We sell to integrators who set up aerial watch for one customer at a time: a port, a plantation, a pipeline. They want a fixed-wing surveillance drone that takes off and lands straight up, since most sites offer a yard and no runway. It should stay up three hours, cruise at about 100 km/h, and have three minutes of hover for each flight. It carries 4 kg, counting its own steerable camera, which must turn all the way round and look from the horizon to straight down. Each integrator hangs his own sensors underneath. Their plates have four M4 holes on 100 by 60 mm, and their leads end in a two-pole M8 plug that wants 44 V at up to 2 A.

Rigged, it has to stand in a shelter of 4.5 by 3 m. Taken apart, no piece may be longer than 2 m, because it travels in a van. Keep it under 45 kg ready to fly. It will meet rain showers. The crew must be able to make every propeller dead before anyone walks up, and if it loses forward power in flight it must still land upright. Petrol and mains power are on hand at the sites.

We expect to build 40 a year. It's a mid-priced professional tool, so cost matters, but not at any price. We have an ordinary light-aircraft workshop with machining, sheet metal, woodwork, plastics and printing, and suppliers nearby for laminating, casting, moulding, welding, electronics and finishing.

**Design reasoning**

**What the flight asks**

Take-off mass comes to 39.8 kg: 31.4 kg dry with the camera, 5 kg of petrol and 3.4 kg of added sensors. Three cases size the structure:

- Hover: 39.8 × 9.81 / 4 = 98 N per rotor.
- Pull-up or gust at 3.8 g: 39.8 × 9.81 × 3.8 = 1,484 N on the wing. At a lift coefficient of 1.2 on 1.21 m², that means about 1.0 kPa of dynamic pressure.
- Landing at 1.5 m/s: ½ × 39.8 × 1.5² = 45 J into four legs.

**Decisions**

1. **Electric lift, petrol cruise.** With a glide ratio of 10 and a propeller efficiency of 0.65, cruise takes 39 N × 27.8 m/s / 0.65 = 1.7 kW, or 5 kWh in three hours. The lift packs hold 622 Wh in 3.9 kg, so batteries alone would weigh about 31 kg. Petrol at 0.6 kg/kWh needs 3 kg, and 5 kg leaves some for the generator and reserve. Tilting rotors would save drives, but each pivot would carry full hover thrust, and a jammed one would prevent a landing. Four fixed rotors and a separate 60 cc pusher avoid that.

2. **Pusher between two booms.** A propeller in the nose would turn in front of the camera. Behind the fuselage it leaves the view ahead free, and the booms that carry the lift rotors run on to the tail. They stand 1,170 mm apart.

3. **Rotors of about 700 mm.** Hover takes 3.5 N m at 4,100 rpm, or 1.5 kW at the shaft. A 550 mm rotor would need about 1.28 times that, 1.9 kW, above the motor's lasting 1.8 kW. In plan the discs clear the wing's nose by 96 mm and its trailing edge by 49 mm. Each rotor leans 4° outward. That gives 98 × sin 4° × 0.63 m = 4.3 N m of yaw per rotor, in the same sense as its 3.5 N m of torque reaction.

4. **Balance by the packs.** The lift packs sit over the gimbal in the nose and hold the balance point between x 15 and 28. The rotors' middle is at x 6 and the neutral point at about x −35. The fuel's middle is at x −2.5, so burning it shifts little.

5. **A wing in three lengths on aluminium tubes.** The centre spar is 38.1 × 1.4 mm. Half the lift, 742 N, acts about 0.75 m outboard of the fuselage mount: 556 N m / 1,429 mm³ = 390 MPa, before relief from the weight of wing and booms. 7075-T6 yields at about 500 MPa. A 35 × 1.5 mm joiner plugs 300 mm into that spar with 0.3 mm of play. At its lock-screw holes, even the joint's full 238 N m / 1,000 mm³ gives about 240 MPa.

6. **Skins on foam.** Wing and tailplane have 1 mm ABS skins bonded all over to hollowed polystyrene cores, which keep the thin skins from buckling. Carbon laminate would be lighter, but every skin would need a female mould and hand lay-up. For a mid-priced aircraft I chose ABS; its mass counts against the dry budget below.

7. **Booms that plug in.** Each 36 × 1 mm boom enters its socket by at least 170 mm. An M5 screw draws it against the socket's wall and a slit collar takes out the 0.3 mm of play. At 1.7 times hover thrust the front boom sees 166 N × 0.403 m / 936 mm³ = 71 MPa at the socket's mouth. The connectors mate as the boom slides in, and their keys stand at different quarter turns, so a boom fits only its own place.

8. **Petrol in a compartment of its own.** A 7 L bladder, its filter and nearly all hose joints lie in a sealed nylon case between two closed plywood frames. Two pipes vent and drain it under the belly, outboard of the engine bay's vents. One unbroken hose crosses that bay to the carburettor.

9. **Separate electrical paths.** Two six-cell packs in series feed the lift drives through a 300 A fuse and a contactor. All four drives at their peak would draw 360 A, so the autopilot, which reads the current on the power board, must hold the four together to 300 A, giving up climb before steering. That limit is still to be set; it leaves (300 / 157)^⅔ = 1.54 times hover thrust. Engine and avionics branch off ahead of the contactor. The contactor is held by the 12 V rail or by the servo rail with its backup pack, so an ignition fault leaves lift alive. One arming plug opens both stop loops, and the autopilot can open them by radio.

10. **Sensors on two tapped bars** under the longerons, with M4 holes on 100 × 60 mm and a fused M8 outlet. At 3.8 g they carry 3.4 × 9.81 × 3.8 = 127 N.

**Drives against their loads**

| Axis | Needs | Has |
|---|---|---|
| Lift rotor | 3.5 N m, up to 3.6 in front | 4 lasting, 6 peak |
| Pusher | 1.7 kW | 4 N m at 7,500 rpm, 3.1 kW |
| Elevator, ±25° | 0.75 N m | 1.2 lasting, 2.1 peak |
| Aileron, ±20° | 0.47 N m | the same servo |
| Rudder, ±25° | 0.4 N m | the same servo |

Surface loads take 1.0 kPa over the whole face, acting at half chord. The gimbal is bought complete with its three motors.

**Making 40 a year**

- Fuselage shells and skins: ABS formed over plugs and routed. They part at the crease, the hatch's seam or the chord line, so they draw off the plug.
- Fins, rudders, pylons, pods, tank case: PA12 printed from powder. Injection tools for so many hollow shapes wouldn't pay at this volume.
- Frames, trays, wing ribs: plywood cut by laser. The battery floor and its rails are tenoned into two frames.
- Tubes, plates, hangers, collars: 7075-T6, sawn, laser-cut, turned or milled.
- Ailerons, elevators, longerons: spruce strip.
- Bought: motors, controllers, propellers, engine, servos, gimbal, packs, radios, bladder, foam cores, connectors.

**Leads and hoses**

Main leads are 35 mm², and each lift drive has its own 10 AWG pair through wing and boom. Servo leads have a loop of slack, so a tray comes off with its plug still in. Fuel hose has a bore of 3 mm.

**Assembly and service**

1. Bond backing plates, bars, frames and longerons into the belly; bolt on the legs.
2. Fit tank case and bladder, then the firewall.
3. Fit the nose and radio trays and the gimbal; bond on the deck; load avionics and packs; hang the engine on four rubber isolators.
4. Bolt the centre wing down with four M6.
5. Plug in booms, tail and outer wings; close the hatch.

Packs come out through the hatch. After them the avionics tray needs its leads to the rest of the aircraft unplugged, and two tray screws and four connector screws removed. The bladder comes out folded, with the wing off.

**Check against the brief**

- 4 kg payload and sensor holes: met; the camera takes 0.6 kg. Outlet: M8 and 2 A as asked, but at the packs' own voltage, up to 12 × 4.2 = 50.4 V. The buyer must say whether the sensors take that; if not, the outlet needs a 44 V regulator.
- Shelter: met, 4.0 × 2.47 m.
- Longest piece under 2 m: met, an outer wing of about 1.69 m.
- Under 45 kg: met, 39.8 kg. My own dry budget of 26.6 kg is missed by 4.8 kg through ABS and aluminium. That stays open; lighter skins and tubes would have to win it back.
- Three minutes of hover: met by calculation; 80% of 14 Ah at 157 A lasts 4.3 minutes.
- Take-off and landing in a yard: missed, until the ground to be closed to people is sized and the yards are known to have it.
- Three hours at 100 km/h: to be tested.
- Camera: travel met, with endless pan and tilt from 20° above the horizon to straight down. Looking aft, the antennas, the legs and the pusher's lower blade tips cross the picture. Question for the buyer: will it do if the aircraft turns to clear the view?
- Propellers dead before approach: partly met, by radio through the two stop loops, as long as link and autopilot work. The arming plug is on the fuselage, so a stop that also covers a lost link or a hung autopilot must be worked out before release.
- Landing after loss of forward power: to be tested; the lift drives have their own supply path.
- Rain: potted controllers, hatch seal and drains; to be tested. A sensor plate flat on the belly would cover two drains, so four M4 spacers of 5 mm must be added to the box to hold it off. Four M4 × 16 screws must go with them, which reach 5.8 mm into the bars through a 3 mm plate; the 10 mm screws that blank the holes are too short for that.
- 40 a year: the processes suit it. Cost: not costed.

Weak spots: the heaviest hover uses 88% of the motors' lasting torque, and up to 91% in front, as the balance point lies ahead of the rotors' middle. At the 300 A limit each gives 1.54 × 3.5 = 5.4 N m and the fuse carries its full rating, so peaks must be short. Losing one rotor, the main fuse or a pack in hover, or before the wing carries, loses the aircraft. So the autopilot must keep each planned take-off and landing, with the run into and out of wing-borne flight, over ground closed to people. Its size is to be worked out from height, speed and wind, and whether the sites' yards have that room must still be checked. The legs still need a drop test.

The model that follows doesn't have the closed ground, the 300 A limit, the stop for a lost link or a hung autopilot, or the sensors' spacers and long screws yet. These and the buyer's answer on the outlet's voltage hold up its release; the question about the view aft and the missed dry budget don't.

design.py (build123d, millimetres) builds the pieces and their assembly, and ends with product, the parts list, where each made piece names the folder of its shop programs. Its other words: bodies: what moves as one, the first standing still; joins: how the copies of a body hold; joints: a tree, each at 0 in the pose drawn; loops: pins that close a linkage; cables: drawn only; order: each copy with the way it comes from, and how far; show: about six seconds of the product at work; carries: the load of its use; yearly: how many are made in a year; spec: the ratings, loads, sizes and flows of such a product; drives: what moves each axis; tools: tool points with their payload; balances: it walks, flies, swims or balances. Part 1 of 5:

FILE: design.py
"""Twin-boom VTOL surveillance aircraft: four electric lift rotors, a petrol pusher and a camera gimbal."""

import math
from bisect import bisect
from functools import cache

from build123d import *


# x runs forward from the middle between the lift rotors, y to port. Wing, booms and tail are laid out in RIG, whose
# x axis lies between the booms. Sides are 1 (port) and -1 (starboard); handed pieces are drawn for port.
BOOM_Z, PITCH = 379, 2.5
RIG = Pos(0, 0, BOOM_Z) * Rot(0, -PITCH, 0)
SIDES = {1: "port", -1: "starboard"}
GLUE, BOND = 0.1, 0.2  # bond lines: the usual one, and that in a raw tube's bore or between sintered pieces
RIM = 0.09  # a formed shell ends so far short of the next one
LEAD_IN = 0.5
SQUEEZE = 0.2  # a grommet is so much larger than its hole, on the radius
CLEAR = {2.2: 2.5, 2.9: 3.2, 3: 3.4, 4: 4.5, 5: 5.5, 6: 6.6}  # clearance holes
PILOT = {2.2: 1.7, 2.9: 2}  # for tapping screws
THREAD_PITCH = {2: 0.4, 3: 0.5, 4: 0.7, 5: 0.8, 6: 1}

# Fuselage. Rows: x, half width at the crease, height above it, depth below it, fullness of the shoulders
CHINE_Z, HULL_WALL = 328, 2.2
CHINE = Pos(0, 0, CHINE_Z)
HULL = [(-315, 110, 85, 86, 0.8), (-250, 125, 86, 86, 0.8), (-165, 140, 97, 86, 0.8), (0, 150, 122, 86, 0.75),
        (120, 150, 133, 86, 0.7), (280, 150, 138, 86, 0.62), (420, 150, 156, 86, 0.56), (570, 144, 166, 86, 0.54),
        (700, 126, 149, 86, 0.54), (800, 102, 114, 82, 0.54), (870, 77, 79, 69, 0.54), (930, 48, 43, 43, 0.54),
        (970, 23, 19, 19, 0.54), (995, 3, 2.5, 2.5, 0.54)]
TAIL_X, NOSE_X, BELLY_Z = HULL[0][0], HULL[-1][0], CHINE_Z - HULL[3][3]
TUMBLEHOME, FLARE, FLAT_BOTTOM, BILGE = 0.74, 0.8, 0.58, 0.85  # shares of the half width, and the bilge's fullness
LATCH_X, SEAM_Z, SEAM_SLOPE, HATCH_BACK, HATCH_GAP = 830, 39, 6.5, 584, 0.6
SEAM = Pos(LATCH_X, 0, SEAM_Z) * Rot(0, SEAM_SLOPE, 0)  # the plane that the hatch lies on
# The coaming laps the deck and stands inside the hatch as a lip, with foam tape of 2 between them
LIP_LAP, LIP_H, LIP_T, SEAL_GAP, SEAL_T, SEAL_W, GUTTER_W, COAMING_X = 10, 7, 1.5, 1.4, 2, 5, 15, (225, 612, 980)
HATCH_SCREW_AT, BOSS_D, INSERT_D, INSERT_L = (260, 126), 10, 4.6, 5.7  # x and height above the crease; M3
CHINE_LAP, CHINE_STRIP_T = 10, 1.2
DRAIN_X, DRAIN_D = (-86, 128, 155, 500, 680), 8  # each bay drains and breathes through the belly
SADDLE_GAP = 0.9  # between the deck and the wing

# Frames: x of the rear face, thickness, top above the crease, top of the window. The wing's two are closed, and sealed to it with foam tape
FRAMES = {"firewall": (TAIL_X, 9, None, None), "rear wing": (-162, 6, 84.5, None), "front wing": (140, 6, 83.5, None),
          "leg": (395, 6, 76, 90), "battery": (598, 4, 18, -34), "nose": (796, 4, 18, -34)}
FRAME_BAND, FRAME_SILL, FRAME_SEAL_T = 18, -58, 4
LEG_SILL = -36  # the leg frame's sill is the beam between the front legs and the shell
FRAME_REAR, FRAME_FRONT = sum(FRAMES["rear wing"][:2]), sum(FRAMES["front wing"][:2])  # the forward faces of the wing's frames
LONGERON_Y, LONGERON_W, LONGERON_H = 57, 18, 10
BACKING_L, BACKING_HALF, BACKING_T = 68, 60, 6  # a frame stands on each backing plate
LONGERON_Z = BELLY_Z + HULL_WALL + BACKING_T + GLUE  # they lie on the legs' backing plates
LONGERON_X = (TAIL_X + FRAMES["firewall"][1], 802)
FLOOR_Z, FLOOR_T = LONGERON_Z + LONGERON_H, 3
FLOOR_TOP = FLOOR_Z + FLOOR_T
# Trays: from x, to x, half width behind and in front
TRAYS, TRAY_SCREW_IN = {"nose": (700, 794, 70, 68), "radio": (402, 596, 72, 72), "avionics": (147, 388, 98, 98)}, 9
# The avionics tray's rear edge lies under a cleat. It is slid ahead, lifted, and slid on through the leg frame to come out by the hatch
CLEAT_L, CLEAT_W, CLEAT_H, CLEAT_LEAD, TRAY_WAY_OUT = 132, 6, 8, 2, [(6, 0, 0), (0, 0, 95), (286, 0, 0), (0, 0, 160)]
# The packs ride over the gimbal, which brings the balance point to the middle between the rotors
CRADLE_X, CRADLE_Z, CRADLE_T = (sum(FRAMES["battery"][:2]), FRAMES["nose"][0]), 300, 6
TENON_Y, TENON_W, GIMBAL_WINDOW, DRIVER_HOLE = 40, 30, 66, 10
STOP_Y, STOP_Z, STOP_H, STOP_T, STOP_TENON = 77, 322, 24, 4, 12
SHELF_Z, SHELF_SIZE = 333, (72, 108)
# The cover of the engine bay, under the belly: middle x; the window's length and width; the cover's
BAY_X, BAY_WINDOW, BAY_COVER, COVER_T = -234, (124, 88), (140, 116), 2
BAY_VENTS, BAY_VENT_D = [(49, y) for y in (-30, -15, 0, 15, 30)], 9
STRIP_Y, STRIP_SIZE, STRIP_HOLES = 52, (124, 8, 4), (-56, 0, 56)
RAIL_Y, RAIL_TOP, RAIL_W, RAIL_H, RAIL_X = 60, 404, 12, 12, (-162, 146)
WING_BOLT_X, WING_BOLT_L = (110, -70), (65, 50)  # M6
# The wing's leads pass over the tank's case, and their contacts meet ahead of the front frame
WAY_Z, ROOT_PLUG, ROOT_SOCKET_L, ROOT_PLAY = 396.5, (40, 21, 24), 14, 0.3
ROOT_FLANGE, ROOT_FLANGE_DROP, ROOT_SCREWS = (46, 36, 3.5), 4.5, [(-15, -17), (15, -17)]
BULKHEAD_WAYS = [(121, 334), (-121, 334)]  # y, z of grommets, which are filled with sealant
COAX_Z, COAX_WAY, COAX_WAY_D = 255, (263, -22), 8  # under the trays, and up through the avionics tray

# Legs
LEG_X, LEG_T, LEG_W, LEG_TIP_W, LEG_ANGLE, LEG_BEND_R, LEG_ROOT, LEG_BLADE = (368, -128), 6, 52, 30, 60, 48, (1, 53), 240
LEG_BOLTS = [(x, y) for x in (-14, 14) for y in (14, 38)]  # M5
SHOE_WALL, SHOE_GRIP = 1.5, 12

# Under the belly. Antennas: x, y, diameter, length
ANTENNAS = {"Video antenna": [(412, 82, 8, 110), (412, -82, 8, 110)], "Data antenna": [(470, 82, 8, 86), (470, -82, 8, 86)],
            "Receiver antenna": [(414, 0, 5, 116)]}
SMA_D, SMA_HOLE = 6.35, 6.5  # SMA bulkhead connector, 1/4-36
PITOT_AT, PITOT_D, PITOT_DROP = (322, 36), 4, 46
VALVE_X, VALVE_D, VALVE_L, BARB_L = -148, 10, 30, 8  # fuelling valve on the port side, whose barrel reaches into the tank's case
# For further sensors: two tapped bars under the longerons, with four M4 on 100 x 60, and a fused outlet
SENSOR_X, SENSOR_Y, SENSOR_RAIL_W = (70, 170), 30, 12
SENSOR_OUTLET, OUTLET_D, OUTLET_H, OUTLET_WAY_D = (165, -80), 8, 9, 12
ARMING_X, SWITCH_X, PANEL_Z, ARMING_D, ARMING_PITCH = 250, 300, -24, 20, 30  # on the port side

# Camera gimbal
BALL_X, BALL_Z, BALL_R, BALL_HALF, NECK_D, NECK_HOLE, ROLL_SLANT, LOOK_DOWN = 750, 183, 36, 23, 28, 34, 45, 40
DAMPER_D, DAMPER_H, GIMBAL_SQUARE, GIMBAL_SCREW_Y, GIMBAL_PLATE_T = 10, 12, 50, 9, 3
NECK_TOP = FLOOR_TOP + DAMPER_H - BALL_Z

# The bladder and every hose joint lie in a case of their own, which is sealed from the airframe, and vents and drains under the belly
CASE_WALL, CASE_R, CASE_HALF, CASE_SPLIT, CASE_LAP = 1, 16, 116.5, 360, 10
TURRET_X, TURRET_HALF, TURRET_TOP, TURRET_R = (FRAME_REAR + GLUE, -46), 52, 405, 4
CASE_X, CASE_Z = (TURRET_X[0] + CASE_WALL + BOND, 137.5), (FLOOR_Z + GLUE, 383)
RIB_W, FLOOR_RIB_X, FLOOR_RIB_H, ROOF_RIB_X, VALVE_BOSS_D = 1.2, (-95, -35, 25, 85), 7, (-130, 115), 13
PIPE_X, PIPE_Y, PIPE_DROP, PIPE_D, PIPE_HOLE, PIPE_PROUD = (-144, -80), 76, 3.5, 8.4, 10.5, 5  # they end outboard of the engine bay's vents
LID_T, LID_SEAT, LID_SCREW_IN, LID_PITCH, LID_BOSS = 2, (13, 4), 3.5, 54, (7, 10.5)  # the seat's and the bosses' width and height
GASKET_IN, GASKET, GASKET_GROOVE = 9.3, (4, 3), (4.6, 2)  # the middle line from the turret's outside; width and height
TANK_X, TANK_HALF, TANK_H, TANK_R, TANK_WALL, TANK_Z = (-141, 136), 115, 117, 20, 0.8, CASE_Z[0] + CASE_WALL
FILLER_X, FILLER_D, FILLER_BORE, FILLER_H, FILLER_PROUD, FILLER_FLANGE, FILLER_PCD = -84, 46, 24, 7, 4, (70, 1.5), 39
ORING, ORING_GROOVE = (26, 2), (2.7, 1.5)  # bore and cord; width and depth
FITTING_Z, FITTING_T, COLUMN_D, DIP_CLEAR = TANK_Z + TANK_H + FILLER_PROUD, 3, 14, 6
HOSE_Z, HOSE_Y, HOSE_HOLE, NIPPLE_R, NIPPLES = 390, 41.5, 7.5, 22, {"filler": 90, "relief": 210, "pickup": 270}
FILTER_PAD = 5  # between the rear frame and the filter's foot

# Packs and equipment: middle x, y; length, width, height
PACK_STRAP_X, STRAP_W, STRAP_T = (640, 760), 20, 1.2
PACK, PACK_Z, PLUG_GRIP = (sum(CRADLE_X) / 2, 36, 190, 72, 64), CRADLE_Z + CRADLE_T, 0.02  # a plug's sprung contacts press so far
PACK_PLUG, PACK_POLES = (20, 42, 22), {1: 52, -1: 32}  # width, height and length of each half; its poles over the pack's floor
UNITS = {"Ignition unit": (-244, -22, 70, 40, 22), "Rectifier": (-244, 22, 70, 40, 24), "Fuel filter": (FRAME_REAR + FILTER_PAD, 0, 16, 36, 18),
         "Servo regulator": (275, 76, 60, 36, 18), "Main fuse": (451, -36, 68, 36, 22), "Contactor": (451, 36, 68, 40, 22),
         "Radio": (556, 0, 52, 84, 22)}
STUD_PITCH, STUD_D = 51, 14  # M8 studs, at the pitch of a MEGA fuse
TAPED = {"Backup pack": (354, 72, 34, 52, 22), "Receiver": (205, -78, 48, 28, 14), "Airspeed sensor": (185, 78, 32, 22, 12)}
AUTOPILOT, AUTOPILOT_EARS = (325, 0, 76, 44, 18), (45, 16)
GNSS_AT, GNSS_D, GNSS_H = (840, 27), 50, 15
BOARDS = {"Power board": (207, 0, 96, 100), "Regulator board": (316, -64, 118, 68)}
BOARD_T, BOARD_EDGE, SPACER_H = 1.6, 5, 10
# Pads and plugs, about the middle of their board
LIFT_PADS = {(k, side, pole): (-2 - 14 * k, side * (12 + 5 * pole)) for k in (0, 1) for side in SIDES for pole in (1, -1)}
POWER_PLUGS = {"plus": (38, 14), "minus": (38, -14), "generator": (-42, 30), "servo regulator": (-42, 15), "feed": (-42, 0), "regulator": (-42, -15),
               "sensors": (-42, -30), "sense": (-10, -44)}
MAIN_HOLE, LIFT_HOLE = 8.6, 3.75  # for leads of 35 and 6 mm2
REGULATOR_PLUGS = {"port wing": (-42, 27), "port tail": (-28, 27), "starboard wing": (-14, 27), "starboard tail": (0, 27), "throttle": (14, 27),
                   "servo rail": (30, 28), "backup": (43, 28), "outputs": (-14, 11), "supply": (-53, -8), "ignition": (-43, -29), "switch": (-34, -29),
                   "stop": (-22, -29), "contactor": (-10, -29), "autopilot": (6, -29), "radio": (26, -29), "gimbal": (39, -29)}

ENGINE_Z, ENGINE_BOLTS = 357, [(y, z) for y in (-40, 40) for z in (-35, 35)]
ISOLATOR_D, ISOLATOR_H, RING_D, RING_BORE, RING_T, STANDOFF_D, STANDOFF_L, STANDOFF_TAP = 20, 15, 128, 84, 4, 12, 36, 12
ENGINE_X = TAIL_X - ISOLATOR_H - RING_T - STANDOFF_L
FIREWALL_WAYS, GROMMET_D, RING_NOTCH = [(-47, 0), (47, 0), (8, 41)], 16, 20  # y, z from the thrust line
TOMMY_D, GENERATOR_X, SILENCER_Y = 4, 10, 62
CRANK_D, LUG_T, HUB_X, HUB_D, HUB_PCD, HUB_PILOT, PUSHER_HUB_T, PUSHER_WASHER_T = 12, 6, -118, 44, 29, 10, 18, 4
THROTTLE_AT = (-44, -22, 62)  # the lever's hub on the engine
BRACKET_T, BRACKET_TENON, RING_GAP = 3, (-35, -17), 44  # the tenon's edges, from the throttle servo's axis
# Rows of a blade: radius, chord, angle, thickness, rise
PUSHER_BLADE = [(18, 25, 40, 11, 0), (50, 36, 41, 9, 0), (100, 43, 30, 6.5, 0), (160, 37, 20, 4.5, 0), (215, 26, 15, 3, 0), (241, 12, 13, 1.6, 0)]
LIFT_BLADE = [(15, 20, 6, 5.5, 0), (42, 30, 20, 6, -1), (85, 60, 22, 6, -4), (130, 63, 17, 5, -2), (210, 49, 11, 3.6, 2), (290, 33, 8, 2.4, 5),
              (335, 21, 7, 1.6, 6), (352, 7, 7, 1, 5)]

# Wing. The section is the inside of the skins: a Bezier nose (shares of the chord) and a straight run to the edge
SKIN, WING_Z = 1, 48
WING = RIG * Pos(0, 0, WING_Z)
UPPER = [(0, 0), (0, 0.045), (0.12, 0.095), (0.375, 0.1), (0.625, 0.06)]
LOWER = [(0, 0), (0, -0.025), (0.04, -0.05), (0.15, -0.051), (0.25, -0.045)]
BREAK_Y, BREAK_GAP, ROOT_LE, ROOT_CHORD = 615, 0.5, 184, 403
TIP_Y, TIP_LE, TIP_CHORD = 1880, 106, 163
SWEEP = math.degrees(math.atan((TIP_LE - TIP_CHORD - ROOT_LE + ROOT_CHORD) / (TIP_Y - BREAK_Y)))  # of the trailing edge
# Rows of the upturned tip: y beyond the wing, rise, lean, leading edge, chord
WINGLET = [(0, 0, 0, TIP_LE, TIP_CHORD), (25, 3, 14, 99, 151), (50, 13, 30, 76, 126), (72, 31, 43, 41, 96),
           (92, 53, 50, 0, 72), (105, 70, 52, -32, 48), (110, 77, 52, -58, 22)]
SPIGOT_L, LIGHT_Y, LIGHT_D = 25, 8, 6
# Tubes: outside, wall, from y, to y; those that plug together have 0.3 or 0.4 of play
SPAR_AT, REAR_SPAR_AT = (70, 5.5), (-85, 6.5)
CENTRE_SPAR, CENTRE_REAR_SPAR = (38.1, 1.4, -BREAK_Y, BREAK_Y), (16, 1.8, -BREAK_Y, BREAK_Y)
JOINER, OUTER_SPAR, WING_PIN = (35, 1.5, 315, 1015), (20, 1.5, 880, 1615), (12, 2, 555, 727)
BUSH_L, BUSH_COLLAR, BUSH_GROOVE, JOINER_NOSE = 20, 2, (3, 0.6), (12, 4)  # the groove's width and depth; the nose's length and taper
BUSH_Y, INJECTION_D = (OUTER_SPAR[2] + 2, JOINER[3] - BUSH_L), 3
RIB_T, ROOT_RIB_T, ROOT_RIB_Y = 3, 6, BREAK_Y + BREAK_GAP
WAY_AT, PLUG_AT, PLUG_SIZE, PLUG_WAY_Y = (-5, 6), (-48, 7), (26, 10), (420, 750, 830)  # cable ways
PLUG_TONGUE, PLUG_FLOAT = (21.8, 5.8, 6), 0.6  # the wing's plug has more play than its tubes, so it carries no load
LEAD_WAY_X, LEAD_WAY_D, BAY_PLAY = 48, 9, 1  # the servos' leads run so far ahead of the ailerons' hinge
# The cores are hollowed, but for a wall under the skins and the lands and webs between their cells: x and width of each
CORE_WALL, CORE_TAIL = 4.5, 50
CENTRE_WEBS = [(133, 4), (SPAR_AT[0], 46), (14, 4), (-24, 4), (REAR_SPAR_AT[0], 24), (-180, 74)]
ROOT_WEBS, TIP_WEBS = [*CENTRE_WEBS[:2], (8, 4), (-32, 4), (-146, 146)], [(93, 4), (SPAR_AT[0], 30), (41, 4), (28, 4), (-21, 72)]
SADDLE_T, SADDLE_WEB, SADDLE_POST, TRUNK_Y, TRUNK_HOLE = 12, 4, 14, 30, 26

# Control surfaces: a wedge that carries on the wing's two straight runs, with a round nose about the hinge
UP_SLOPE, DOWN_SLOPE = (math.degrees(math.atan(abs(s[-1][1]) / (1 - s[-1][0]) / math.cos(math.radians(SWEEP)))) for s in (UPPER, LOWER))
WEDGE, SURFACE_CHORD, COVE, HINGE_SPAR_W = (UP_SLOPE + DOWN_SLOPE) / 2, 52, 8, 8
NOSE_R = SURFACE_CHORD * math.sin(math.radians(WEDGE)) + SKIN
BAY_Y, AILERON_L, ELEVATOR_L, SURFACE_GAP, AILERON_SPAR_L, HINGE_IN = 1387, 350, 558, 3, 730, 50
HINGE_D, HINGE_L, HINGE_POCKET = 4.5, 18, (7, 4.5)  # hinge point; the pocket's width, and its depth behind the axis
HORN_R, HORN_T, HORN_SLOT, ROD_L, BALL_L = 20, 3, (-20, -4), 70, 7
# Wing servo of the 15 mm class, about its output axis, with the arm in the plane y = 0
SERVO_MID, SERVO_L, SERVO_T, SERVO_Y, SERVO_LUG_Y, SERVO_PITCH = 9, 35.5, 15, (7, 39.5), (13, 15), 42.5
SERVO_PLUG, SERVO_PLUG_Y = (10, 8, 4.5), 28  # half of it lies in the case's rear end
SLACK_X, SLACK_Y = (-21.5, -5), (52, 95)  # beside each servo its lead lies in a loop, so that the tray comes clear with the plug in
TRAY_MID_Y, TRAY_SIZE, TRAY_T, TRAY_OPENING, TRAY_BOSS = 14.5, (60, 73), 1.5, (52, 53), 7.5
TRAY_SCREWS = [(SERVO_MID + x, TRAY_MID_Y + y) for x in (-21, 21) for y in (-31.5, 31.5)]

# Booms, pylons and pods
BOOM_Y, BOOM_D, BOOM_WALL, FRONT_BOOM_X, REAR_BOOM_X = 585, 36, 1, (60, 689), (-1205, -59)
SOCKET, SOCKET_SAW = (38.1, 0.9, -280, 230), (100, 14)  # the saw that slits its ends, and how far from them its centre stops
COLLAR_R, COLLAR_T, COLLAR_SLIT, COLLAR_LUG, COLLAR_BOLT_X = 21.7, 12, 1.5, (31, 6), 26  # the lugs look inboard
PLUG_L, PLUG_BODY, PLUG_NOSE = 14, (24, 6), (20, 6)  # a square body and its corners; the plugs mate as the booms slide home
NOSE_L, NOSE_TAPER, NOSE_WALL, NUT_AT, BOOM_NUT = 6, 2, 1.4, 26, (8, 8, 20)  # each plugged end of a boom has a nose and a nut
CARRIER_X, CARRIER_L, CARRIER_SCREW, CARRIER_PLAY = (REAR_BOOM_X[1] + NOSE_L, FRONT_BOOM_X[0] - NOSE_L), 37, 32, 0.3  # the screw, from its face
CARRIER_SCREW_X = CARRIER_X[1] - CARRIER_SCREW, CARRIER_X[0] + CARRIER_SCREW
BOOM_BOLT_X, HANGER_R, HANGER_FLAT, HANGER_NECK = (FRONT_BOOM_X[0] + NUT_AT, REAR_BOOM_X[1] - NUT_AT), 22.5, 22, 20
HANGERS = {"front": (SPAR_AT, CENTRE_SPAR[0], 46, 76.5), "rear": (REAR_SPAR_AT, CENTRE_REAR_SPAR[0], 24, 66)}  # spar, length, top
ROTOR_X, CANT, ROTOR_POSE = (633, -621), 4, {(0, 1): 44, (0, -1): -23, (1, 1): 0, (1, -1): 0}
# Rows: x, half width, height above the boom's axis
PYLON = [(SOCKET[2] + COLLAR_T, COLLAR_R, COLLAR_R), (-254, 22, 22), (-238, 23, 25), (-227, 23.5, 33), (-220, 24, 46), (-195, 25, 62), (-120, 25.5, 75),
         (105, 25.5, 75), (152, 25, 52), (172, 24, 34), (188, 23, 25), (204, 22, 22),
         (SOCKET[3] - COLLAR_T, COLLAR_R, COLLAR_R)]
PYLON_WALL, PYLON_SPLIT, PYLON_RELIEF = 1.2, -30, 24
# Rows: x from the motor, half width, height, depth, fullness, width at the shoulder and of the flat as shares
POD_TAIL = [(-150, 19.8, 19.8, 19.8, 0.55, 1, 0.02), (-126, 20.5, 20.5, 20.5, 0.55, 1, 0.02), (-98, 26, 24, 24, 0.56, 1, 0.05),
            (-68, 36, 31, 32, 0.6, 0.97, 0.3), (-40, 44, 36.5, 38.5, 0.7, 0.93, 0.55), (0, 46, 37, 39, 0.75, 0.92, 0.7)]
POD_NOSE = [(38, 44, 36.5, 38.5, 0.7, 0.9, 0.55), (68, 35, 29, 30, 0.6, 0.82, 0.3), (98, 22, 17, 17, 0.55, 0.75, 0.05),
            (120, 9, 6.5, 6.5, 0.55, 0.75, 0.02), (130, 1.5, 1, 1, 0.55, 0.75, 0.02)]
POD_WALL, POD_SCREW_X, POD_SCREW_Z = 1.4, 52, 30
CLAMP_X, CLAMP_T, CLAMP_HALF, CLAMP_H, CLAMP_SLIT, CLAMP_BOLT_Y = 42, 10, 26, 22, 1, 22
PLATE_T, DOWEL_X, DOWEL_HOLE, BOOM_WAY_X, BOOM_WAY_D = 4, -25, 2.97, 18, GROMMET_D
PLATE_TOP = CLAMP_H + PLATE_T
CONTROLLER, CONTROLLER_SCREWS = (66, 34, 15), [(-24, -12), (24, 12)]
MOTOR_D, MOTOR_H, MOTOR_PCD, ROTOR_PCD, ROTOR_HUB_T, ROTOR_WASHER_T, MOTOR_BEARING_Z = 70, 44, 35, 23, 8, 2, (3, 28)
MOTOR_STACK = (9, 34)

# Tail. Rows of the fin: height over the boom, leading edge, half thickness
FIN = [(-114, -1200, 2), (-111, -1178, 6), (-100, -1162, 9), (-60, -1121, 11.5), (-32, -1091, 11.5), (-16, -1066, 11.5),
       (0, -1058, 11.5), (16, -1066, 11.5), (36, -1099, 11.5), (80, -1132, 11.5), (205, -1221, 11.5), (255, -1256, 9.5),
       (300, -1288, 7.5), (318, -1306, 6), (326, -1335, 2)]
FIN_TE, FIN_TE_LEAN, FIN_KNEE, FIN_KNEE_LEAN, FIN_HEEL, FIN_WALL = -1391, 11.5, 110, 7.5, 6, 1
FIN_SPLIT, FIN_PIN_X, FIN_PIN_D = 222, (-1265, -1345), 5  # the tip is bonded on, to fit the printer
FIN_PIN_SLIDE = 1.2  # the rear pin locates the tip at the hinge line, and the front one stands in a slot
FIN_DRAIN_X, FIN_DRAIN_D = -1240, 3  # the hollow fin drains through its lower edge
SLEEVE_X, SLEEVE_END, SLEEVE_D, SLEEVE_PLAY, LATCH_SEAT = -1030, -1282, 41, 0.3, 24
SLEEVE_FLOOR = REAR_BOOM_X[0] - NOSE_L - PLUG_L
TAIL_BOLT_X, TAIL_BOLT_SEAT = REAR_BOOM_X[0] + NUT_AT, 20.6  # M5, from inboard
# Rows of the blend between sleeve and fin: x, half width, half height
BLEND = [(-1300, 9.5, 14), (-1280, 13.5, 25), (-1260, 19, 33), (-1238, 21, 38), (-1150, 21, 40), (-1115, 21, 33), (-1080, 19.5, 17)]
RUDDER_X, RUDDER_LEAN, RUDDER_Z, RUDDER_GAP, RUDDER_HORN_Z, RUDDER_HINGE_Z = -1327, 15.5, (1, 280), (3, 2), 134, (56, 240)
TAIL_Z, TAIL_LE, TAIL_CHORD, TAIL_KNEE, TAIL_Y = 90, -1161, 206, 89, 570  # chord
TAIL_HALF = TAIL_KNEE * math.tan(math.radians(WEDGE))
ELEVATOR_X = TAIL_LE - TAIL_CHORD + SURFACE_CHORD
TAIL_SPAR, TAIL_SPAR_X, END_RIB_T = (14, 1, -TAIL_Y, TAIL_Y), -1194, 8
TAIL_CELLS = [(-1224, 38), (-1265, 36)]  # x and width, in the core
TAIL_SCREW_X, TAIL_SCREW_SEAT, TAIL_WAY_X, TAIL_WAY_D = (-1228, -1290), 7, -1258, 10
ELEVATOR_PLUG, ELEVATOR_PLUG_NOSE = (8, 10), (6, 5)  # diameter and length
LATCH_REACH, LATCH_SCREWS, KEEPER_SCREWS = 28, (-7, 7), (8, 18)
LOOP_D, LOOP_Z, HOOK_X, LATCH_DRAW = 1.8, 7, -2, 0.3  # shut, the hook stretches the sprung loop so far
LOOP_REACH = LATCH_REACH + HOOK_X + LOOP_D / 2 - LATCH_DRAW
LATCH_BED, PAD_D, PAD_T = 0.15, 9, 3  # sealant under the hatch's latches, and pads behind screws in the shell


# Curves and bodies

def slope(angle):
    return math.tan(math.radians(angle))


def polar(radius, angle):
    return radius * math.cos(math.radians(angle)), radius * math.sin(math.radians(angle))


def bolt_circle(diameter):
    return [polar(diameter / 2, 45 + 90 * k) for k in range(4)]


def through(rows, x):
    """The row at x on smooth curves through the given rows, which never overshoot them."""
    rates = [[(v - u) / (b[0] - a[0]) for u, v in zip(a, b)] for a, b in zip(rows, rows[1:])]
    ways = [rates[0], *([2 * p * q / (p + q) if p * q > 0 else 0 for p, q in zip(a, b)] for a, b in zip(rates, rates[1:])), rates[-1]]
    k = min(max(bisect([r[0] for r in rows], x) - 1, 0), len(rows) - 2)
    h = rows[k + 1][0] - rows[k][0]
    t = (x - rows[k][0]) / h
    return [(1 + 2 * t) * (1 - t) ** 2 * a + t * (1 - t) ** 2 * h * p + t * t * (3 - 2 * t) * b + t * t * (t - 1) * h * q
            for a, b, p, q in zip(rows[k], rows[k + 1], ways[k], ways[k + 1])]


def stations(rows, count, first=None, last=None, sizes=3):
    """Places at even steps along the outline, since a loft through uneven sections bulges."""
    first, last = rows[0][0] if first is None else first, rows[-1][0] if last is None else last
    fine = [through(rows, first + (last - first) * k / 400) for k in range(401)]
    run = [(0, first)]
    for a, b in zip(fine, fine[1:]):
        run.append((run[-1][0] + math.hypot(b[0] - a[0], max(abs(v - u) for u, v in zip(a[1:sizes + 1], b[1:sizes + 1]))), b[0]))
    return [through(run, run[-1][0] * k / (count - 1))[1] for k in range(count)]


def row_at(rows, x, wall=0.0, sizes=3):
    """The row at x, less a wall that is measured square to the surface."""
    a, row, b = (through(rows, x + dx) for dx in (-0.5, 0, 0.5))
    return [x, *(row[i] - wall * math.hypot(1, b[i] - a[i]) for i in range(1, sizes + 1)), *row[sizes + 1:]]


def curve(*points):
    return Edge.make_line(*points) if len(points) == 2 else Edge.make_bezier(*points)


def on_curve(points, value, along):
    """The other coordinate of a Bezier curve, where the coordinate along (0 or 1) has that value."""
    n, low, high = len(points) - 1, 0, 1
    for _ in range(40):
        t = (low + high) / 2
        spot = [sum(math.comb(n, k) * t ** k * (1 - t) ** (n - k) * p[i] for k, p in enumerate(points)) for i in (0, 1)]
        low, high = (t, high) if (spot[along] < value) == (points[-1][along] > points[0][along]) else (low, t)
    return spot[1 - along]


def closed(edges, start, end, past):
    """Closes an outline from its end to its start; a room reaches past the parting by that vector."""
    corners = [Vector(end), *([Vector(end) + past, Vector(start) + past] if past.length else []), Vector(start)]
    return Wire([*edges, *(curve(a, b) for a, b in zip(corners, corners[1:]))])


def quarter(half, high, full, shoulder=1.0, flat=0.0):
    """Bezier points of a section's quarter, from the crease to the crown or to the edge of a flat."""
    return [(half, 0), (half * (1 - full * (1 - shoulder)), high * full), (half * (flat + full * (shoulder - flat)), high), (half * flat, high)]


def arch(x, points, past=0.0):
    """A half section across x."""
    port, starboard = ([(x, side * y, z) for y, z in points] for side in (1, -1))
    flat = [curve(port[-1], starboard[-1])] if points[-1][0] else []
    return closed([curve(*port), *flat, curve(*starboard[::-1])], port[0], starboard[0], Vector(0, 0, -math.copysign(past, points[-1][1])))


def hull_quarter(x, side, wall=0.0):
    _, half, high, deep, full = row_at(HULL, x, wall)
    bilge = BILGE + 0.005 * wall  # keeps the wall from swelling in the corner
    return quarter(half, high, full, TUMBLEHOME) if side > 0 else quarter(half, -deep, bilge, FLARE, FLAT_BOTTOM)


def hull_y(x, z, wall=0.0):
    """The fuselage's half width at a height above the crease."""
    return on_curve(hull_quarter(x, z, wall), z, 1)


def hull_place(x, z, side):
    """A place on the fuselage's side: z outward, x up the side."""
    spot = lambda dx, dz: Vector(x + dx, side * hull_y(x + dx, z + dz), z + dz)
    up, ahead = spot(0, 1) - spot(0, -1), spot(1, 0) - spot(-1, 0)
    return Plane(spot(0, 0), x_dir=up, z_dir=up.cross(ahead) * side).location


@cache
def hull_body(side, wall=0.0, past=0.0):
    """The fuselage above (1) or below (-1) the crease; with a wall, the room inside it, which is open behind."""
    places = stations(HULL, 64, TAIL_X - 8 * wall, NOSE_X - wall)
    rim = 0 if wall else side * RIM
    return Solid.make_loft([arch(x, [(y, z or rim) for y, z in hull_quarter(x, side, wall)], past) for x in places])


@cache
def hatch_length(wall):
    """What lies inside that wall along the hatch, about the crease."""
    return Solid.make_loft([arch(x, hull_quarter(x, 1, wall)) for x in stations(HULL, 40, COAMING_X[0], COAMING_X[-1])])


def foil_points(shape, lead, chord, grow=0.0):
    """Bezier points of a wing surface's nose, and the end of its straight run, grown outward."""
    side, (share, high) = math.copysign(1, shape[-1][1]), shape[-1]
    lean = math.atan2(abs(high), 1 - share)
    out = [(1, 0), (1, 0.65), (0.15, 1.05), *[(-math.sin(lean), math.cos(lean))] * 3]
    return [(lead - u * chord + grow * a, v * chord + side * grow * b) for (u, v), (a, b) in zip([*shape, (1, 0)], out)]


def foil_z(shape, x, lead, chord, grow=0.0):
    *nose, edge = foil_points(shape, lead, chord, grow)
    return on_curve(nose if x > nose[-1][0] else [nose[-1], edge], x, 0)


def outer_wing_at(y):
    """Leading edge and chord."""
    t = (y - BREAK_Y) / (TIP_Y - BREAK_Y)
    return ROOT_LE + t * (TIP_LE - ROOT_LE), ROOT_CHORD + t * (TIP_CHORD - ROOT_CHORD)


def foil_half(shape, y, lead, chord, grow=0.0, past=0.0):
    """One side of a wing section, closed along the chord."""
    *nose, edge = [(x, y, z) for x, z in foil_points(shape, lead, chord, grow)]
    edges = [curve(*nose), curve(nose[-1], edge)]
    if grow:
        end = (lead - chord - 0.7 * grow, y, 0)
        edges.append(curve(edge, (end[0], y, 0.7 * edge[2]), end))
        edge = end
    return closed(edges, nose[0], edge, Vector(0, 0, -math.copysign(past, shape[-1][1])))


def wing_body(shape, outer, grow=0.0, past=0.0):
    """One side of the centre wing or of an outer wing; without grow, the room under its skin, which is open at both ends."""
    more = 0 if grow else 20
    ends = (BREAK_Y + BREAK_GAP - more, TIP_Y - RIM + more) if outer else (-BREAK_Y - more, BREAK_Y + more)
    return Solid.make_loft([foil_half(shape, y, *outer_wing_at(y if outer else BREAK_Y), grow, past) for y in ends], True)


def foil(lead, chord, grow=0.0, short=0.0):
    """A whole wing section in the xy plane; short cuts its trailing edge off."""
    sides = []
    for shape in (UPPER, LOWER):
        *nose, edge = [Vector(p) for p in foil_points(shape, lead, chord, grow)]
        sides.append((nose, edge + (nose[-1] - edge) * (short / (nose[-1].X - edge.X))))
    (top, a), (bottom, b) = sides
    return Wire([curve(*top), curve(top[-1], a), curve(a, b), curve(b, bottom[-1]), curve(*bottom[::-1])])


def upright(y):
    """Stands a flat piece across the span, its thickness reaching from y toward starboard."""
    return Pos(0, y, 0) * Rot(90, 0, 0)


def winglet_section(y, rise, lean, lead, chord, grow, short=0.0):
    return Pos(0, y, rise) * Rot(90 + lean, 0, 0) * foil(lead, chord, grow, short)


def pod_body(front, side, wall=0.0):
    rows = POD_TAIL + (POD_NOSE if front else [(-x, *rest) for x, *rest in POD_TAIL[-2::-1]])
    places = stations(rows, 26, rows[0][0] - wall, rows[-1][0] + wall * (-4 if front else 1))
    return Solid.make_loft([arch(x, quarter(half, high if side > 0 else -deep, *shape), wall)
                            for x, half, high, deep, *shape in (row_at(rows, x, wall) for x in places)])


def pylon_section(x, half, high):
    """Round about the boom below, drawn up to a ridge above."""
    full = 0.55 + 0.35 * min((high - half) / 40, 1)
    port, starboard = ([(x, side * y, z) for y, z in quarter(half, high, full)] for side in (1, -1))
    return Wire([curve(*port), curve(*starboard[::-1]), Edge.make_three_point_arc(starboard[0], (x, 0, -half), port[0])])


def slab_runs(lead, edge, half, knee, tip):
    """One side of a tail section: a round nose, a flat, a blend at the knee, and a straight run to an edge 2 x tip thick."""
    nose, blend = 0.2 * (lead - edge), 0.12 * knee
    ahead, behind = (edge + knee + blend, half), (edge + knee - blend, half - 0.12 * (half - tip))
    return [[(lead, 0), (lead, 0.55 * half), (lead - 0.35 * nose, half), (lead - nose, half)], [(lead - nose, half), ahead],
            [ahead, (edge + knee, half), behind], [behind, (edge, tip)]]


def tail_runs(end, grow=0.0):
    """The tailplane's section inside its skins, grown outward, as far back as x = end."""
    *runs, (a, b) = slab_runs(TAIL_LE + grow, TAIL_LE - TAIL_CHORD, TAIL_HALF + grow, TAIL_KNEE, grow)
    return [*runs, [a, (end, on_curve([a, b], end, 0))]]


def slab(runs, place=lambda x, y: (x, y, 0)):
    """The whole section of which the runs are one side."""
    x, y = runs[-1][-1]
    return Wire([*(curve(*[place(u, side * v) for u, v in run]) for side in (1, -1) for run in runs), curve(place(x, y), place(x, -y))])


def tail_body(side, grow=0.0, past=0.0):
    """One side of the tailplane ahead of the elevators; without grow, the room under its skin."""
    more = 0 if grow else 12
    runs = tail_runs(ELEVATOR_X + COVE - more, grow)
    runs.append([runs[-1][-1], (runs[-1][-1][0], 0)])
    return Solid.make_loft([closed([curve(*[(x, y, side * z) for x, z in run]) for run in runs], (runs[0][0][0], y, 0), (runs[-1][-1][0], y, 0),
                                   Vector(0, 0, -side * past)) for y in (RIM - TAIL_Y - more, TAIL_Y - RIM + more)], True)


def fin_edge(z):
    """The fin's trailing edge, and how far ahead of it the section starts to taper."""
    return FIN_TE - z * slope(FIN_TE_LEAN), FIN_KNEE - z * slope(FIN_KNEE_LEAN)


def fin_section(z, lead, half, wall=0.0):
    """The lowest sections rise toward the trailing edge."""
    heel = slope(FIN_HEEL) * max(z / FIN[0][0], 0) ** 2
    edge, knee = fin_edge(z + heel * (lead - fin_edge(z)[0]))
    runs = slab_runs(lead - 4 * wall, edge + 12 * wall, half, min(knee, 0.62 * (lead - edge)) - 12 * wall, 0.8)
    return slab(runs, lambda x, y: (x, y, z + heel * (lead - x)))


def blend_section(x, half, high):
    """Round at the crest, and hollow where it runs out into the fin."""
    foot = min(10.5, half - 2)
    flank = [(foot, high), (foot + 0.2 * (half - foot), 0.5 * high), (half, 0.36 * high), (half, 0)]
    runs = [[(x, a * y, b * z) for y, z in flank] for a in SIDES for b in SIDES]
    return Wire([*(curve(*run) for run in runs), curve(runs[0][0], runs[2][0]), curve(runs[1][0], runs[3][0])])


def rudder_section(z, wall=0.0):
    """Round about the hinge, and flush with the fin behind it."""
    x, (edge, knee) = RUDDER_X - z * slope(RUDDER_LEAN), fin_edge(z)
    half = 0.8 + (through(FIN, z)[2] - 0.8) * (x - edge) / knee - wall
    a, b, c, d = ((u, v, z) for u, v in ((x, half), (edge + 12 * wall, 0.8), (edge + 12 * wall, -0.8), (x, -half)))
    return Wire([curve(a, b), curve(b, c), curve(c, d), Edge.make_three_point_arc(d, (x + half, 0, z), a)])


def blade_section(radius, chord, angle, thick, rise, hand):
    """A section of a blade that lies along x and moves toward y (hand 1) or away from it."""
    top = [(0.4, 0), (0.42, 0.9), (-0.05, 1), (-0.6, 0.06)]
    bottom = [(-0.6, -0.06), (-0.1, -0.2), (0.38, -0.65), (0.4, 0)]
    top, bottom = ([(0, hand * u * chord, v * thick) for u, v in side] for side in (top, bottom))
    return Pos(radius, 0, rise) * Rot(hand * angle, 0, 0) * Wire([curve(*top), curve(top[-1], bottom[0]), curve(*bottom)])


# Features, added to the piece that is being built

def rod(d, start, end, mode=Mode.ADD):
    way = Vector(end) - Vector(start)
    add(Solid.make_cylinder(d / 2, way.length, Plane(start, z_dir=way)), mode=mode)


def bore(d, start, end):
    rod(d, start, end, Mode.SUBTRACT)


def blind(d, start, end):
    """A drilled hole, with the drill's point beyond its end."""
    way = Vector(end) - Vector(start)
    turned([(0, 0), (d / 2, 0), (d / 2, way.length), (0, way.length + 0.3 * d)], Axis(start, way), Mode.SUBTRACT)


def block(x, y, z, mode=Mode.ADD):
    """A box between two values on each axis."""
    add(Solid.make_box(*(abs(b - a) for a, b in (x, y, z)), Plane((min(x), min(y), min(z)))), mode=mode)


def about(middle, size):
    return middle - size / 2, middle + size / 2


def holes(d, points):
    """Round holes in the sketch that is being drawn."""
    with Locations(*points):
        Circle(d / 2, mode=Mode.SUBTRACT)


def window(middle, size, radius):
    with Locations(middle):
        RectangleRounded(*size, radius, mode=Mode.SUBTRACT)


def turned(profile, axis=Axis.Z, mode=Mode.ADD):
    """Revolves a polygon of (radius, height) about the axis."""
    across = Plane(axis.position, z_dir=axis.direction).x_dir
    corners = [axis.position + across * r + axis.direction * h for r, h in profile]
    add(Solid.revolve(Face(Wire.make_polygon(corners)), 360, axis), mode=mode)


def other_hand(part):
    with BuildPart() as mirrored:
        add(part.mirror(Plane.XZ))
    return mirrored.part


# Fuselage

@cache
def latch_places(side):
    """The latch on the deck, and its keeper on the hatch where the loop's bar lies against the hook."""
    latch, along, seat = hull_place(LATCH_X, SEAM_Z - 16, side), LATCH_REACH, sum(KEEPER_SCREWS) / 2
    for _ in range(4):
        reach = (latch * Pos(along + seat, 0, -4)).position
        keeper = hull_place(reach.X, reach.Z, side) * Pos(-seat, 0, 0)
        along += (keeper.inverse() * latch * Pos(LOOP_REACH, 0, LOOP_Z)).position.X - (LOOP_REACH - LATCH_REACH)
    return latch, keeper


def hatch_screws():
    return [hull_place(*HATCH_SCREW_AT, side) for side in SIDES]


COVER_SCREWS = [(x, side * STRIP_Y) for x in STRIP_HOLES for side in SIDES]
SENSOR_SCREWS = [(x, side * SENSOR_Y) for x in SENSOR_X for side in SIDES]


def shell_holes(shell):
    """Holes in the belly, deck or hatch: (place with z outward, diameter), about the crease."""
    if shell == "deck":
        return [(latch_places(side)[0] * Pos(x, 0, 0), PILOT[2.2]) for side in SIDES for x in LATCH_SCREWS]
    if shell == "hatch":
        return [*((latch_places(side)[1] * Pos(x, 0, 0), PILOT[2.2]) for side in SIDES for x in KEEPER_SCREWS), *((at, CLEAR[3]) for at in hatch_screws())]
    bottom = [*((x + dx, side * y, CLEAR[5]) for x in LEG_X for side in SIDES for dx, y in LEG_BOLTS), (*PITOT_AT, PITOT_D + 0.1),
              *((x, y, SMA_HOLE) for rods in ANTENNAS.values() for x, y, *_ in rods), *((x, 0, DRAIN_D) for x in DRAIN_X),
              *((BAY_X + x, y, CLEAR[3]) for x, y in COVER_SCREWS), *((PIPE_X[1], side * PIPE_Y, PIPE_HOLE) for side in SIDES),
              *((x, y, CLEAR[4]) for x, y in SENSOR_SCREWS), (*SENSOR_OUTLET, OUTLET_D + BOND)]
    socket = hull_place(ARMING_X, PANEL_Z, 1)
    return [*((Pos(x, y, -through(HULL, x)[3]) * Rot(180, 0, 0), d) for x, y, d in bottom), (hull_place(SWITCH_X, PANEL_Z, 1), 6.2),
            (hull_place(VALVE_X, PANEL_Z, 1), VALVE_D + GLUE), (socket, ARMING_D + 0.5),
            *((socket * Pos(0, y, 0), PILOT[2.2]) for y in about(0, ARMING_PITCH))]


def pierce(places, frame=Location()):
    add([Solid.make_cylinder(d / 2, 10, Plane(frame * place * Pos(0, 0, -6))) for place, d in places], mode=Mode.SUBTRACT)


def pad_place(screw):
    """The inner face of a pad behind the shell, on a screw's axis that is given about the crease."""
    depth = 0.0
    while abs((at := (screw * Pos(0, 0, -depth)).position).Y) > hull_y(at.X, at.Z, HULL_WALL):
        depth += 0.01
    return screw * Pos(0, 0, -depth - (LATCH_BED if at.Z > 0 else GLUE) - PAD_T)


@cache
def make_screw_pad():
    with BuildPart() as pad:
        turned([(PILOT[2.2] / 2, 0), (PAD_D / 2, 0), (PAD_D / 2, PAD_T), (PILOT[2.2] / 2, PAD_T)])
    return pad.part


def saddle_points():
    """The port half of the opening that the wing sits in, in plan: along the wing's top to its nose, and back underneath."""
    points = []
    for shape, wall, way in ((UPPER, HULL_WALL, -1), (LOWER, 0, 1)):
        run = []
        for k in range(1, 60):
            x = ROOT_LE + SKIN + SADDLE_GAP - ROOT_CHORD * (k / 56) ** 2
            spot = (CHINE.inverse() * WING * Pos(x, 0, foil_z(shape, x, ROOT_LE, ROOT_CHORD, SKIN + SADDLE_GAP))).position
            if spot.Z > row_at(HULL, spot.X, wall)[2] - 0.2 or len(run) > 2 and run[-1][1] < 30:
                break
            run.append((spot.X, hull_y(spot.X, spot.Z, wall)))
        points += run[::way]
    return points


def saddle_outline():
    port = saddle_points()
    return Wire([Edge.make_spline([Vector(p) for p in port + [(x, -y) for x, y in port[::-1]]], periodic=True)])


@cache
def make_belly():
    with BuildPart() as belly:
        add(hull_body(-1))
        add(hull_body(-1, HULL_WALL, 1), mode=Mode.SUBTRACT)
        with BuildSketch(Plane.XY.offset(-100)):
            with Locations((BALL_X, 0)):
                Circle(NECK_HOLE / 2)
            with Locations((BAY_X, 0)):
                RectangleRounded(*BAY_WINDOW, 5)
        extrude(amount=40, mode=Mode.SUBTRACT)
        pierce(shell_holes("belly"))
    return belly.part


@cache
def make_deck():
    with BuildPart() as deck:
        add(hull_body(1))
        add(hull_body(1, HULL_WALL, 1), mode=Mode.SUBTRACT)
        extrude(Face(saddle_outline()), 200, dir=(0, 0, 1), mode=Mode.SUBTRACT)
        with Locations(SEAM):
            block((-HATCH_BACK - HATCH_GAP, 200), (-200, 200), (0, 200), Mode.SUBTRACT)
        pierce(shell_holes("deck"))
    return deck.part


@cache
def make_hatch():
    """Built on the plane of its seam."""
    with BuildPart() as hatch:
        add(SEAM.inverse() * hull_body(1))
        add(SEAM.inverse() * hull_body(1, HULL_WALL, 1), mode=Mode.SUBTRACT)
        block((-HATCH_BACK, 200), (-200, 200), (GLUE, 200), Mode.INTERSECT)
        pierce(shell_holes("hatch"), SEAM.inverse())
    return hatch.part


def round_hatch(part, low, high, back, front):
    """What lies between two heights over the seam, and crosses the crown between two distances from the hatch's rear edge."""
    outline = [(back, low), (800, low), (800, high), (front, high), (front, 200), (back, 200)]
    band = Face(Wire.make_polygon([(x - HATCH_BACK, -200, z) for x, z in outline]))
    return part & SEAM * Solid.extrude(band, (0, 400, 0))


@cache
def whole_coaming():
    """Bonded under the deck's edge. Its lip centres the hatch and bears the seal, and behind the seal it is a gutter."""
    lip = HULL_WALL + SEAL_GAP
    with BuildPart() as coaming:
        add(round_hatch(hatch_length(HULL_WALL + GLUE), -LIP_LAP, -GLUE, -LIP_LAP - HATCH_GAP, -HATCH_GAP))
        add(round_hatch(hatch_length(lip), -2, LIP_H, -3, GUTTER_W + LIP_H))
        add(hatch_length(lip + LIP_T), mode=Mode.SUBTRACT)
        with Locations(*[pad_place(at) * Pos(0, 0, PAD_T) for at in hatch_screws()]):
            turned([(0, 0), (BOSS_D / 2, 0), (BOSS_D / 2, -INSERT_L - 4), (0, -INSERT_L - 4)])
            bore(INSERT_D + GLUE, (0, 0, 0), (0, 0, -INSERT_L - 2))
        pierce([(pad_place(at) * Pos(0, 0, 1), PAD_D + 1) for at, _ in shell_holes("deck")])
    return coaming.part


def coaming_length(keep):
    """It is made in two lengths, to fit the printer"""
    with BuildPart() as length:
        add(whole_coaming())
        split(bisect_by=Plane.YZ.offset(COAMING_X[1]), keep=keep)
    return length.part


def make_front_coaming():
    return coaming_length(Keep.TOP)


def make_rear_coaming():
    return coaming_length(Keep.BOTTOM)


def make_hatch_seal():
    """As thick as it is before the hatch presses it."""
    with BuildPart() as seal:
        add(round_hatch(hatch_length(HULL_WALL + SEAL_GAP - SEAL_T), 1, 1 + SEAL_W, GUTTER_W, GUTTER_W + SEAL_W))
        add(hatch_length(HULL_WALL + SEAL_GAP), mode=Mode.SUBTRACT)
    return seal.part


@cache
def make_hatch_insert():
    with BuildPart() as insert:
        turned([(1.5, 0), (INSERT_D / 2, 0), (INSERT_D / 2, 1 - INSERT_L), (2, -INSERT_L), (1.5, -INSERT_L)])
    return insert.part


CHINE_BAYS = [(a[0] + a[1] + 1, b[0] - 1) for a, b in zip(FRAMES.values(), list(FRAMES.values())[1:])]

def chine_strip(k):
    """Laps belly and deck inside the crease, from one frame to the next; turned over, it serves the other side."""
    def section(x):
        crease = row_at(HULL, x, HULL_WALL + GLUE)[1]
        edge = min(hull_y(x, side * CHINE_LAP, HULL_WALL + GLUE) for side in SIDES)
        outside = [(edge, -CHINE_LAP), (crease, 0), (edge, CHINE_LAP)]
        return Wire.make_polygon([(x, y, z) for y, z in outside + [(y - CHINE_STRIP_T, z) for y, z in outside[::-1]]])

    with BuildPart() as strip:
        add(Solid.make_loft([section(x) for x in stations(HULL, 12, *CHINE_BAYS[k])]))
    return strip.part


def make_chine_strip_a():
    return chine_strip(0)


def make_chine_strip_b():
    return chine_strip(1)


def make_chine_strip_c():
    return chine_strip(2)


def make_chine_strip_d():
    return chine_strip(3)


def make_chine_strip_e():
    return chine_strip(4)


def frame_outline(x, wall):
    """The fuselage's section inside that wall, with y across and the crease on the x axis."""
    top, bottom = hull_quarter(x, 1, wall), hull_quarter(x, -1, wall)
    left = lambda points: [(-y, z) for y, z in points]
    return Face(Wire([curve(*top), curve(*left(top)[::-1]), curve(*left(bottom)), curve(left(bottom)[-1], bottom[-1]), curve(*bottom[::-1])]))


BRACKET_Y, PACK_PLUG_Z = THROTTLE_AT[1] + SERVO_LUG_Y[1] + BRACKET_T, sum(PACK_POLES.values()) / 2


def frame_screws(name):
    """Holes that are drilled in a wing frame: for the fuel filter, or for the root sockets."""
    if name == "rear wing":
        return CLEAR[3], [(y, HOSE_Z - CHINE_Z) for _, y in unit_screws("Fuel filter")]
    return PILOT[2.9], [p for side in SIDES for p in shifted((side * TRUNK_Y, WAY_Z - CHINE_Z), ROOT_SCREWS)]


def bracket_mortise():
    """In the firewall; its round ends lie beyond the tenon, and fill with glue."""
    (low, high), wide = BRACKET_TENON, BRACKET_T + GLUE
    with BuildSketch() as mortise:
        with Locations((BRACKET_Y - BRACKET_T / 2, ENGINE_Z - CHINE_Z + THROTTLE_AT[2] + (low + high) / 2)):
            SlotCenterToCenter(high - low, wide, 90)
    return mortise.sketch


def frame(name):
    x, thick, top, opening = FRAMES[name]
    sill = LEG_SILL if name == "leg" else FRAME_SILL
    narrow = min(x, x + thick, key=lambda at: sum(through(HULL, at)[1:4]))
    with BuildSketch() as inside:
        if opening:
            add(frame_outline(narrow, HULL_WALL + FRAME_BAND))
            with Locations((0, (opening + sill) / 2)):
                Rectangle(400, opening - sill, mode=Mode.INTERSECT)
    with BuildPart() as plate:
        with BuildSketch():
            add(frame_outline(narrow, HULL_WALL + GLUE / 2))
            if opening:
                add(inside.sketch, mode=Mode.SUBTRACT)
            if top:
                split(bisect_by=Plane.XZ.offset(-top), keep=Keep.TOP)
                with Locations(*[(side * LONGERON_Y, LONGERON_Z + LONGERON_H / 2 - CHINE_Z) for side in SIDES]):
                    Rectangle(LONGERON_W + GLUE, LONGERON_H + GLUE, mode=Mode.SUBTRACT)
            else:
                holes(CLEAR[5], [(y, ENGINE_Z - CHINE_Z + z) for y, z in ENGINE_BOLTS])
                holes(GROMMET_D, [(y, ENGINE_Z - CHINE_Z + z) for y, z in FIREWALL_WAYS])
                add(bracket_mortise(), mode=Mode.SUBTRACT)
            if name in ("rear wing", "leg"):
                with Locations((0, LONGERON_Z - CHINE_Z)):
                    Rectangle(2 * BACKING_HALF + GLUE, 20, align=(Align.CENTER, Align.MAX), mode=Mode.SUBTRACT)
            if name == "leg":
                window((0, COAX_Z - COAX_WAY_D / 2 - CHINE_Z), (COAX_WAY_D, 2 * COAX_WAY_D), 3)
            if name == "battery":
                for side in SIDES:
                    window((side * PACK[1], PACK_Z + PACK_PLUG_Z - CHINE_Z), [size + 4 for size in PACK_PLUG[:2]], 4)
            if "wing" in name:
                holes(GROMMET_D, [(y, z - CHINE_Z) for y, z in BULKHEAD_WAYS])
                holes(*frame_screws(name))
                with Locations(*[(side * RAIL_Y, RAIL_TOP - RAIL_H / 2 - CHINE_Z) for side in SIDES]):
                    Rectangle(RAIL_W + GLUE, RAIL_H + GLUE, mode=Mode.SUBTRACT)
            if name == "rear wing":
                holes(HOSE_HOLE, [(HOSE_Y, HOSE_Z - CHINE_Z)])
            if name == "front wing":
                for side in SIDES:
                    window((side * TRUNK_Y, WAY_Z - CHINE_Z), [size + 2 * ROOT_PLAY for size in ROOT_PLUG[:2]], 3)
            if name in ("battery", "nose"):
                mortises = [((side * y, z), size) for side in SIDES for y, z, size in ((TENON_Y, CRADLE_Z + CRADLE_T / 2, (TENON_W, CRADLE_T)),
                                                                                       (STOP_Y, STOP_Z, (STOP_T, STOP_TENON)))]
                for (y, z), (width, height) in mortises + [((0, SHELF_Z + FLOOR_T / 2), (SHELF_SIZE[1], FLOOR_T))] * (name == "nose"):
                    with Locations((y, z - CHINE_Z)):
                        Rectangle(width + GLUE, height + GLUE, mode=Mode.SUBTRACT)
        extrude(amount=thick)
    return plate.part


def make_firewall():
    return frame("firewall")


def make_rear_wing_frame():
    return frame("rear wing")


def make_front_wing_frame():
    return frame("front wing")


def make_leg_frame():
    return frame("leg")


def make_battery_frame():
    return frame("battery")


def make_nose_frame():
    return frame("nose")


def frame_seal(name):
    """On the frame's top edge, as thick as it is before the wing presses it."""
    x, thick, top, _ = FRAMES[name]
    with BuildPart() as seal:
        with BuildSketch(Plane.YZ.offset((thick - SEAL_W) / 2)):
            ends = [(round(hull_y(x, z, HULL_WALL + 2 * GLUE), 1), z) for z in (top, top + FRAME_SEAL_T)]
            Polygon(*ends, *[(-y, z) for y, z in ends[::-1]], align=None)
        extrude(amount=SEAL_W)
    return seal.part


def make_rear_frame_seal():
    return frame_seal("rear wing")


def make_front_frame_seal():
    return frame_seal("front wing")


def tray_screws(name):
    """The avionics tray has only the front pair, which a driver reaches through the hatch."""
    start, end = TRAYS[name][:2]
    return [(x, side * LONGERON_Y) for x in (start + TRAY_SCREW_IN, end - TRAY_SCREW_IN)[name == "avionics":] for side in SIDES]


def unit_screws(name):
    """Two tapped holes under each box, about its middle."""
    length, width = UNITS[name][2:4]
    return [(side * (length / 2 - 8), 0) if length > width else (0, side * (width / 2 - 8)) for side in SIDES]


def board_screws(name):
    length, width = BOARDS[name][2:]
    return [(x, y) for x in about(0, length - 2 * BOARD_EDGE) for y in about(0, width - 2 * BOARD_EDGE)]


def shifted(middle, points):
    return [(middle[0] + x, middle[1] + y) for x, y in points]


AUTOPILOT_DAMPERS = [(a * AUTOPILOT_EARS[0], b * AUTOPILOT_EARS[1]) for a in SIDES for b in SIDES]
GIMBAL_DAMPERS = [(x, y) for x in about(0, GIMBAL_SQUARE) for y in about(0, GIMBAL_SQUARE)]


def units_between(start, end):
    return [name for name, size in UNITS.items() if start < size[0] < end]


BAY_UNITS = units_between(*about(BAY_X, BAY_WINDOW[0]))
BAY_UNIT_SCREWS = [p for name in BAY_UNITS for p in shifted(UNITS[name], unit_screws(name))]


def floor(name):
    """A tray that is screwed to the longerons with its equipment."""
    start, end, behind, ahead = TRAYS[name]
    within = lambda points: [p for p in points if start < p[0] < end]
    with BuildPart() as plate:
        with BuildSketch() as outline:
            Polygon((start, -behind), (end, -ahead), (end, ahead), (start, behind), align=None)
            fillet(outline.vertices(), 4)
            holes(CLEAR[2.9], tray_screws(name))
            holes(CLEAR[3], within([*(p for unit in UNITS for p in shifted(UNITS[unit], unit_screws(unit))),
                                    *(p for board in BOARDS for p in shifted(BOARDS[board], board_screws(board))),
                                    *shifted(AUTOPILOT, AUTOPILOT_DAMPERS), *shifted((BALL_X, 0), GIMBAL_DAMPERS)]))
            if name == "avionics":
                window((PITOT_AT[0], PITOT_AT[1] + 4), (40, 20), 6)
                holes(COAX_WAY_D, [COAX_WAY])
                holes(OUTLET_WAY_D, [SENSOR_OUTLET])
            if name == "nose":
                holes(NECK_HOLE, [(BALL_X, 0)])
        extrude(amount=FLOOR_T)
    return plate.part


CLEAT_SECTION = [(0, 0), (CLEAT_W - CLEAT_LEAD, 0), (CLEAT_W, CLEAT_LEAD), (CLEAT_W, CLEAT_H), (0, CLEAT_H)]


def make_tray_cleat():
    """Bonded on the front wing frame; its bevel leads the tray's edge in."""
    with BuildPart() as cleat:
        with BuildSketch(Plane.XZ):
            Polygon(*CLEAT_SECTION, align=None)
        extrude(amount=CLEAT_L / 2, both=True)
    return cleat.part


def make_avionics_tray():
    return floor("avionics")


def make_radio_tray():
    return floor("radio")


def make_nose_tray():
    return floor("nose")


CRADLE_L = CRADLE_X[1] - CRADLE_X[0]
TENONED_L = CRADLE_L + FRAMES["battery"][1] + FRAMES["nose"][1]


def make_battery_floor():
    """Tenoned into two frames; with the packs out, a driver reaches the gimbal and its tray through it."""
    with BuildPart() as plate:
        with BuildSketch():
            with Locations(PACK[:1] + (0,)):
                Rectangle(CRADLE_L, 2 * PACK[3])
                with Locations(*[(0, side * TENON_Y) for side in SIDES]):
                    Rectangle(TENONED_L, TENON_W)
            for x in (BALL_X, 2 * PACK[0] - BALL_X):
                window((x, 0), (GIMBAL_WINDOW, GIMBAL_WINDOW), 6)
            for x, y in tray_screws("nose"):
                holes(DRIVER_HOLE, [(x, y)])
        extrude(amount=CRADLE_T)
    return plate.part


def make_receiver_shelf():
    """Its rear edge is let into the nose frame."""
    with BuildPart() as shelf:
        with BuildSketch() as outline:
            Rectangle(*SHELF_SIZE, align=(Align.MIN, Align.CENTER))
            fillet(outline.vertices().group_by(Axis.X)[-1], GNSS_D / 2)
        extrude(amount=FLOOR_T)
    return shelf.part


@cache
def make_pack_stop():
    """A rail beside the packs, tenoned into two frames."""
    with BuildPart() as stop:
        with BuildSketch():
            Rectangle(CRADLE_L, STOP_H)
            Rectangle(TENONED_L, STOP_TENON)
        extrude(amount=STOP_T)
    return stop.part


def make_bay_cover():
    """Carries ignition unit and rectifier, gives their heat to the air, and lets air through their bay."""
    with BuildPart() as cover:
        with BuildSketch():
            RectangleRounded(*BAY_COVER, 8)
            holes(CLEAR[3], COVER_SCREWS + shifted((-BAY_X, 0), BAY_UNIT_SCREWS))
            holes(BAY_VENT_D, BAY_VENTS)
        extrude(amount=COVER_T)
    return cover.part
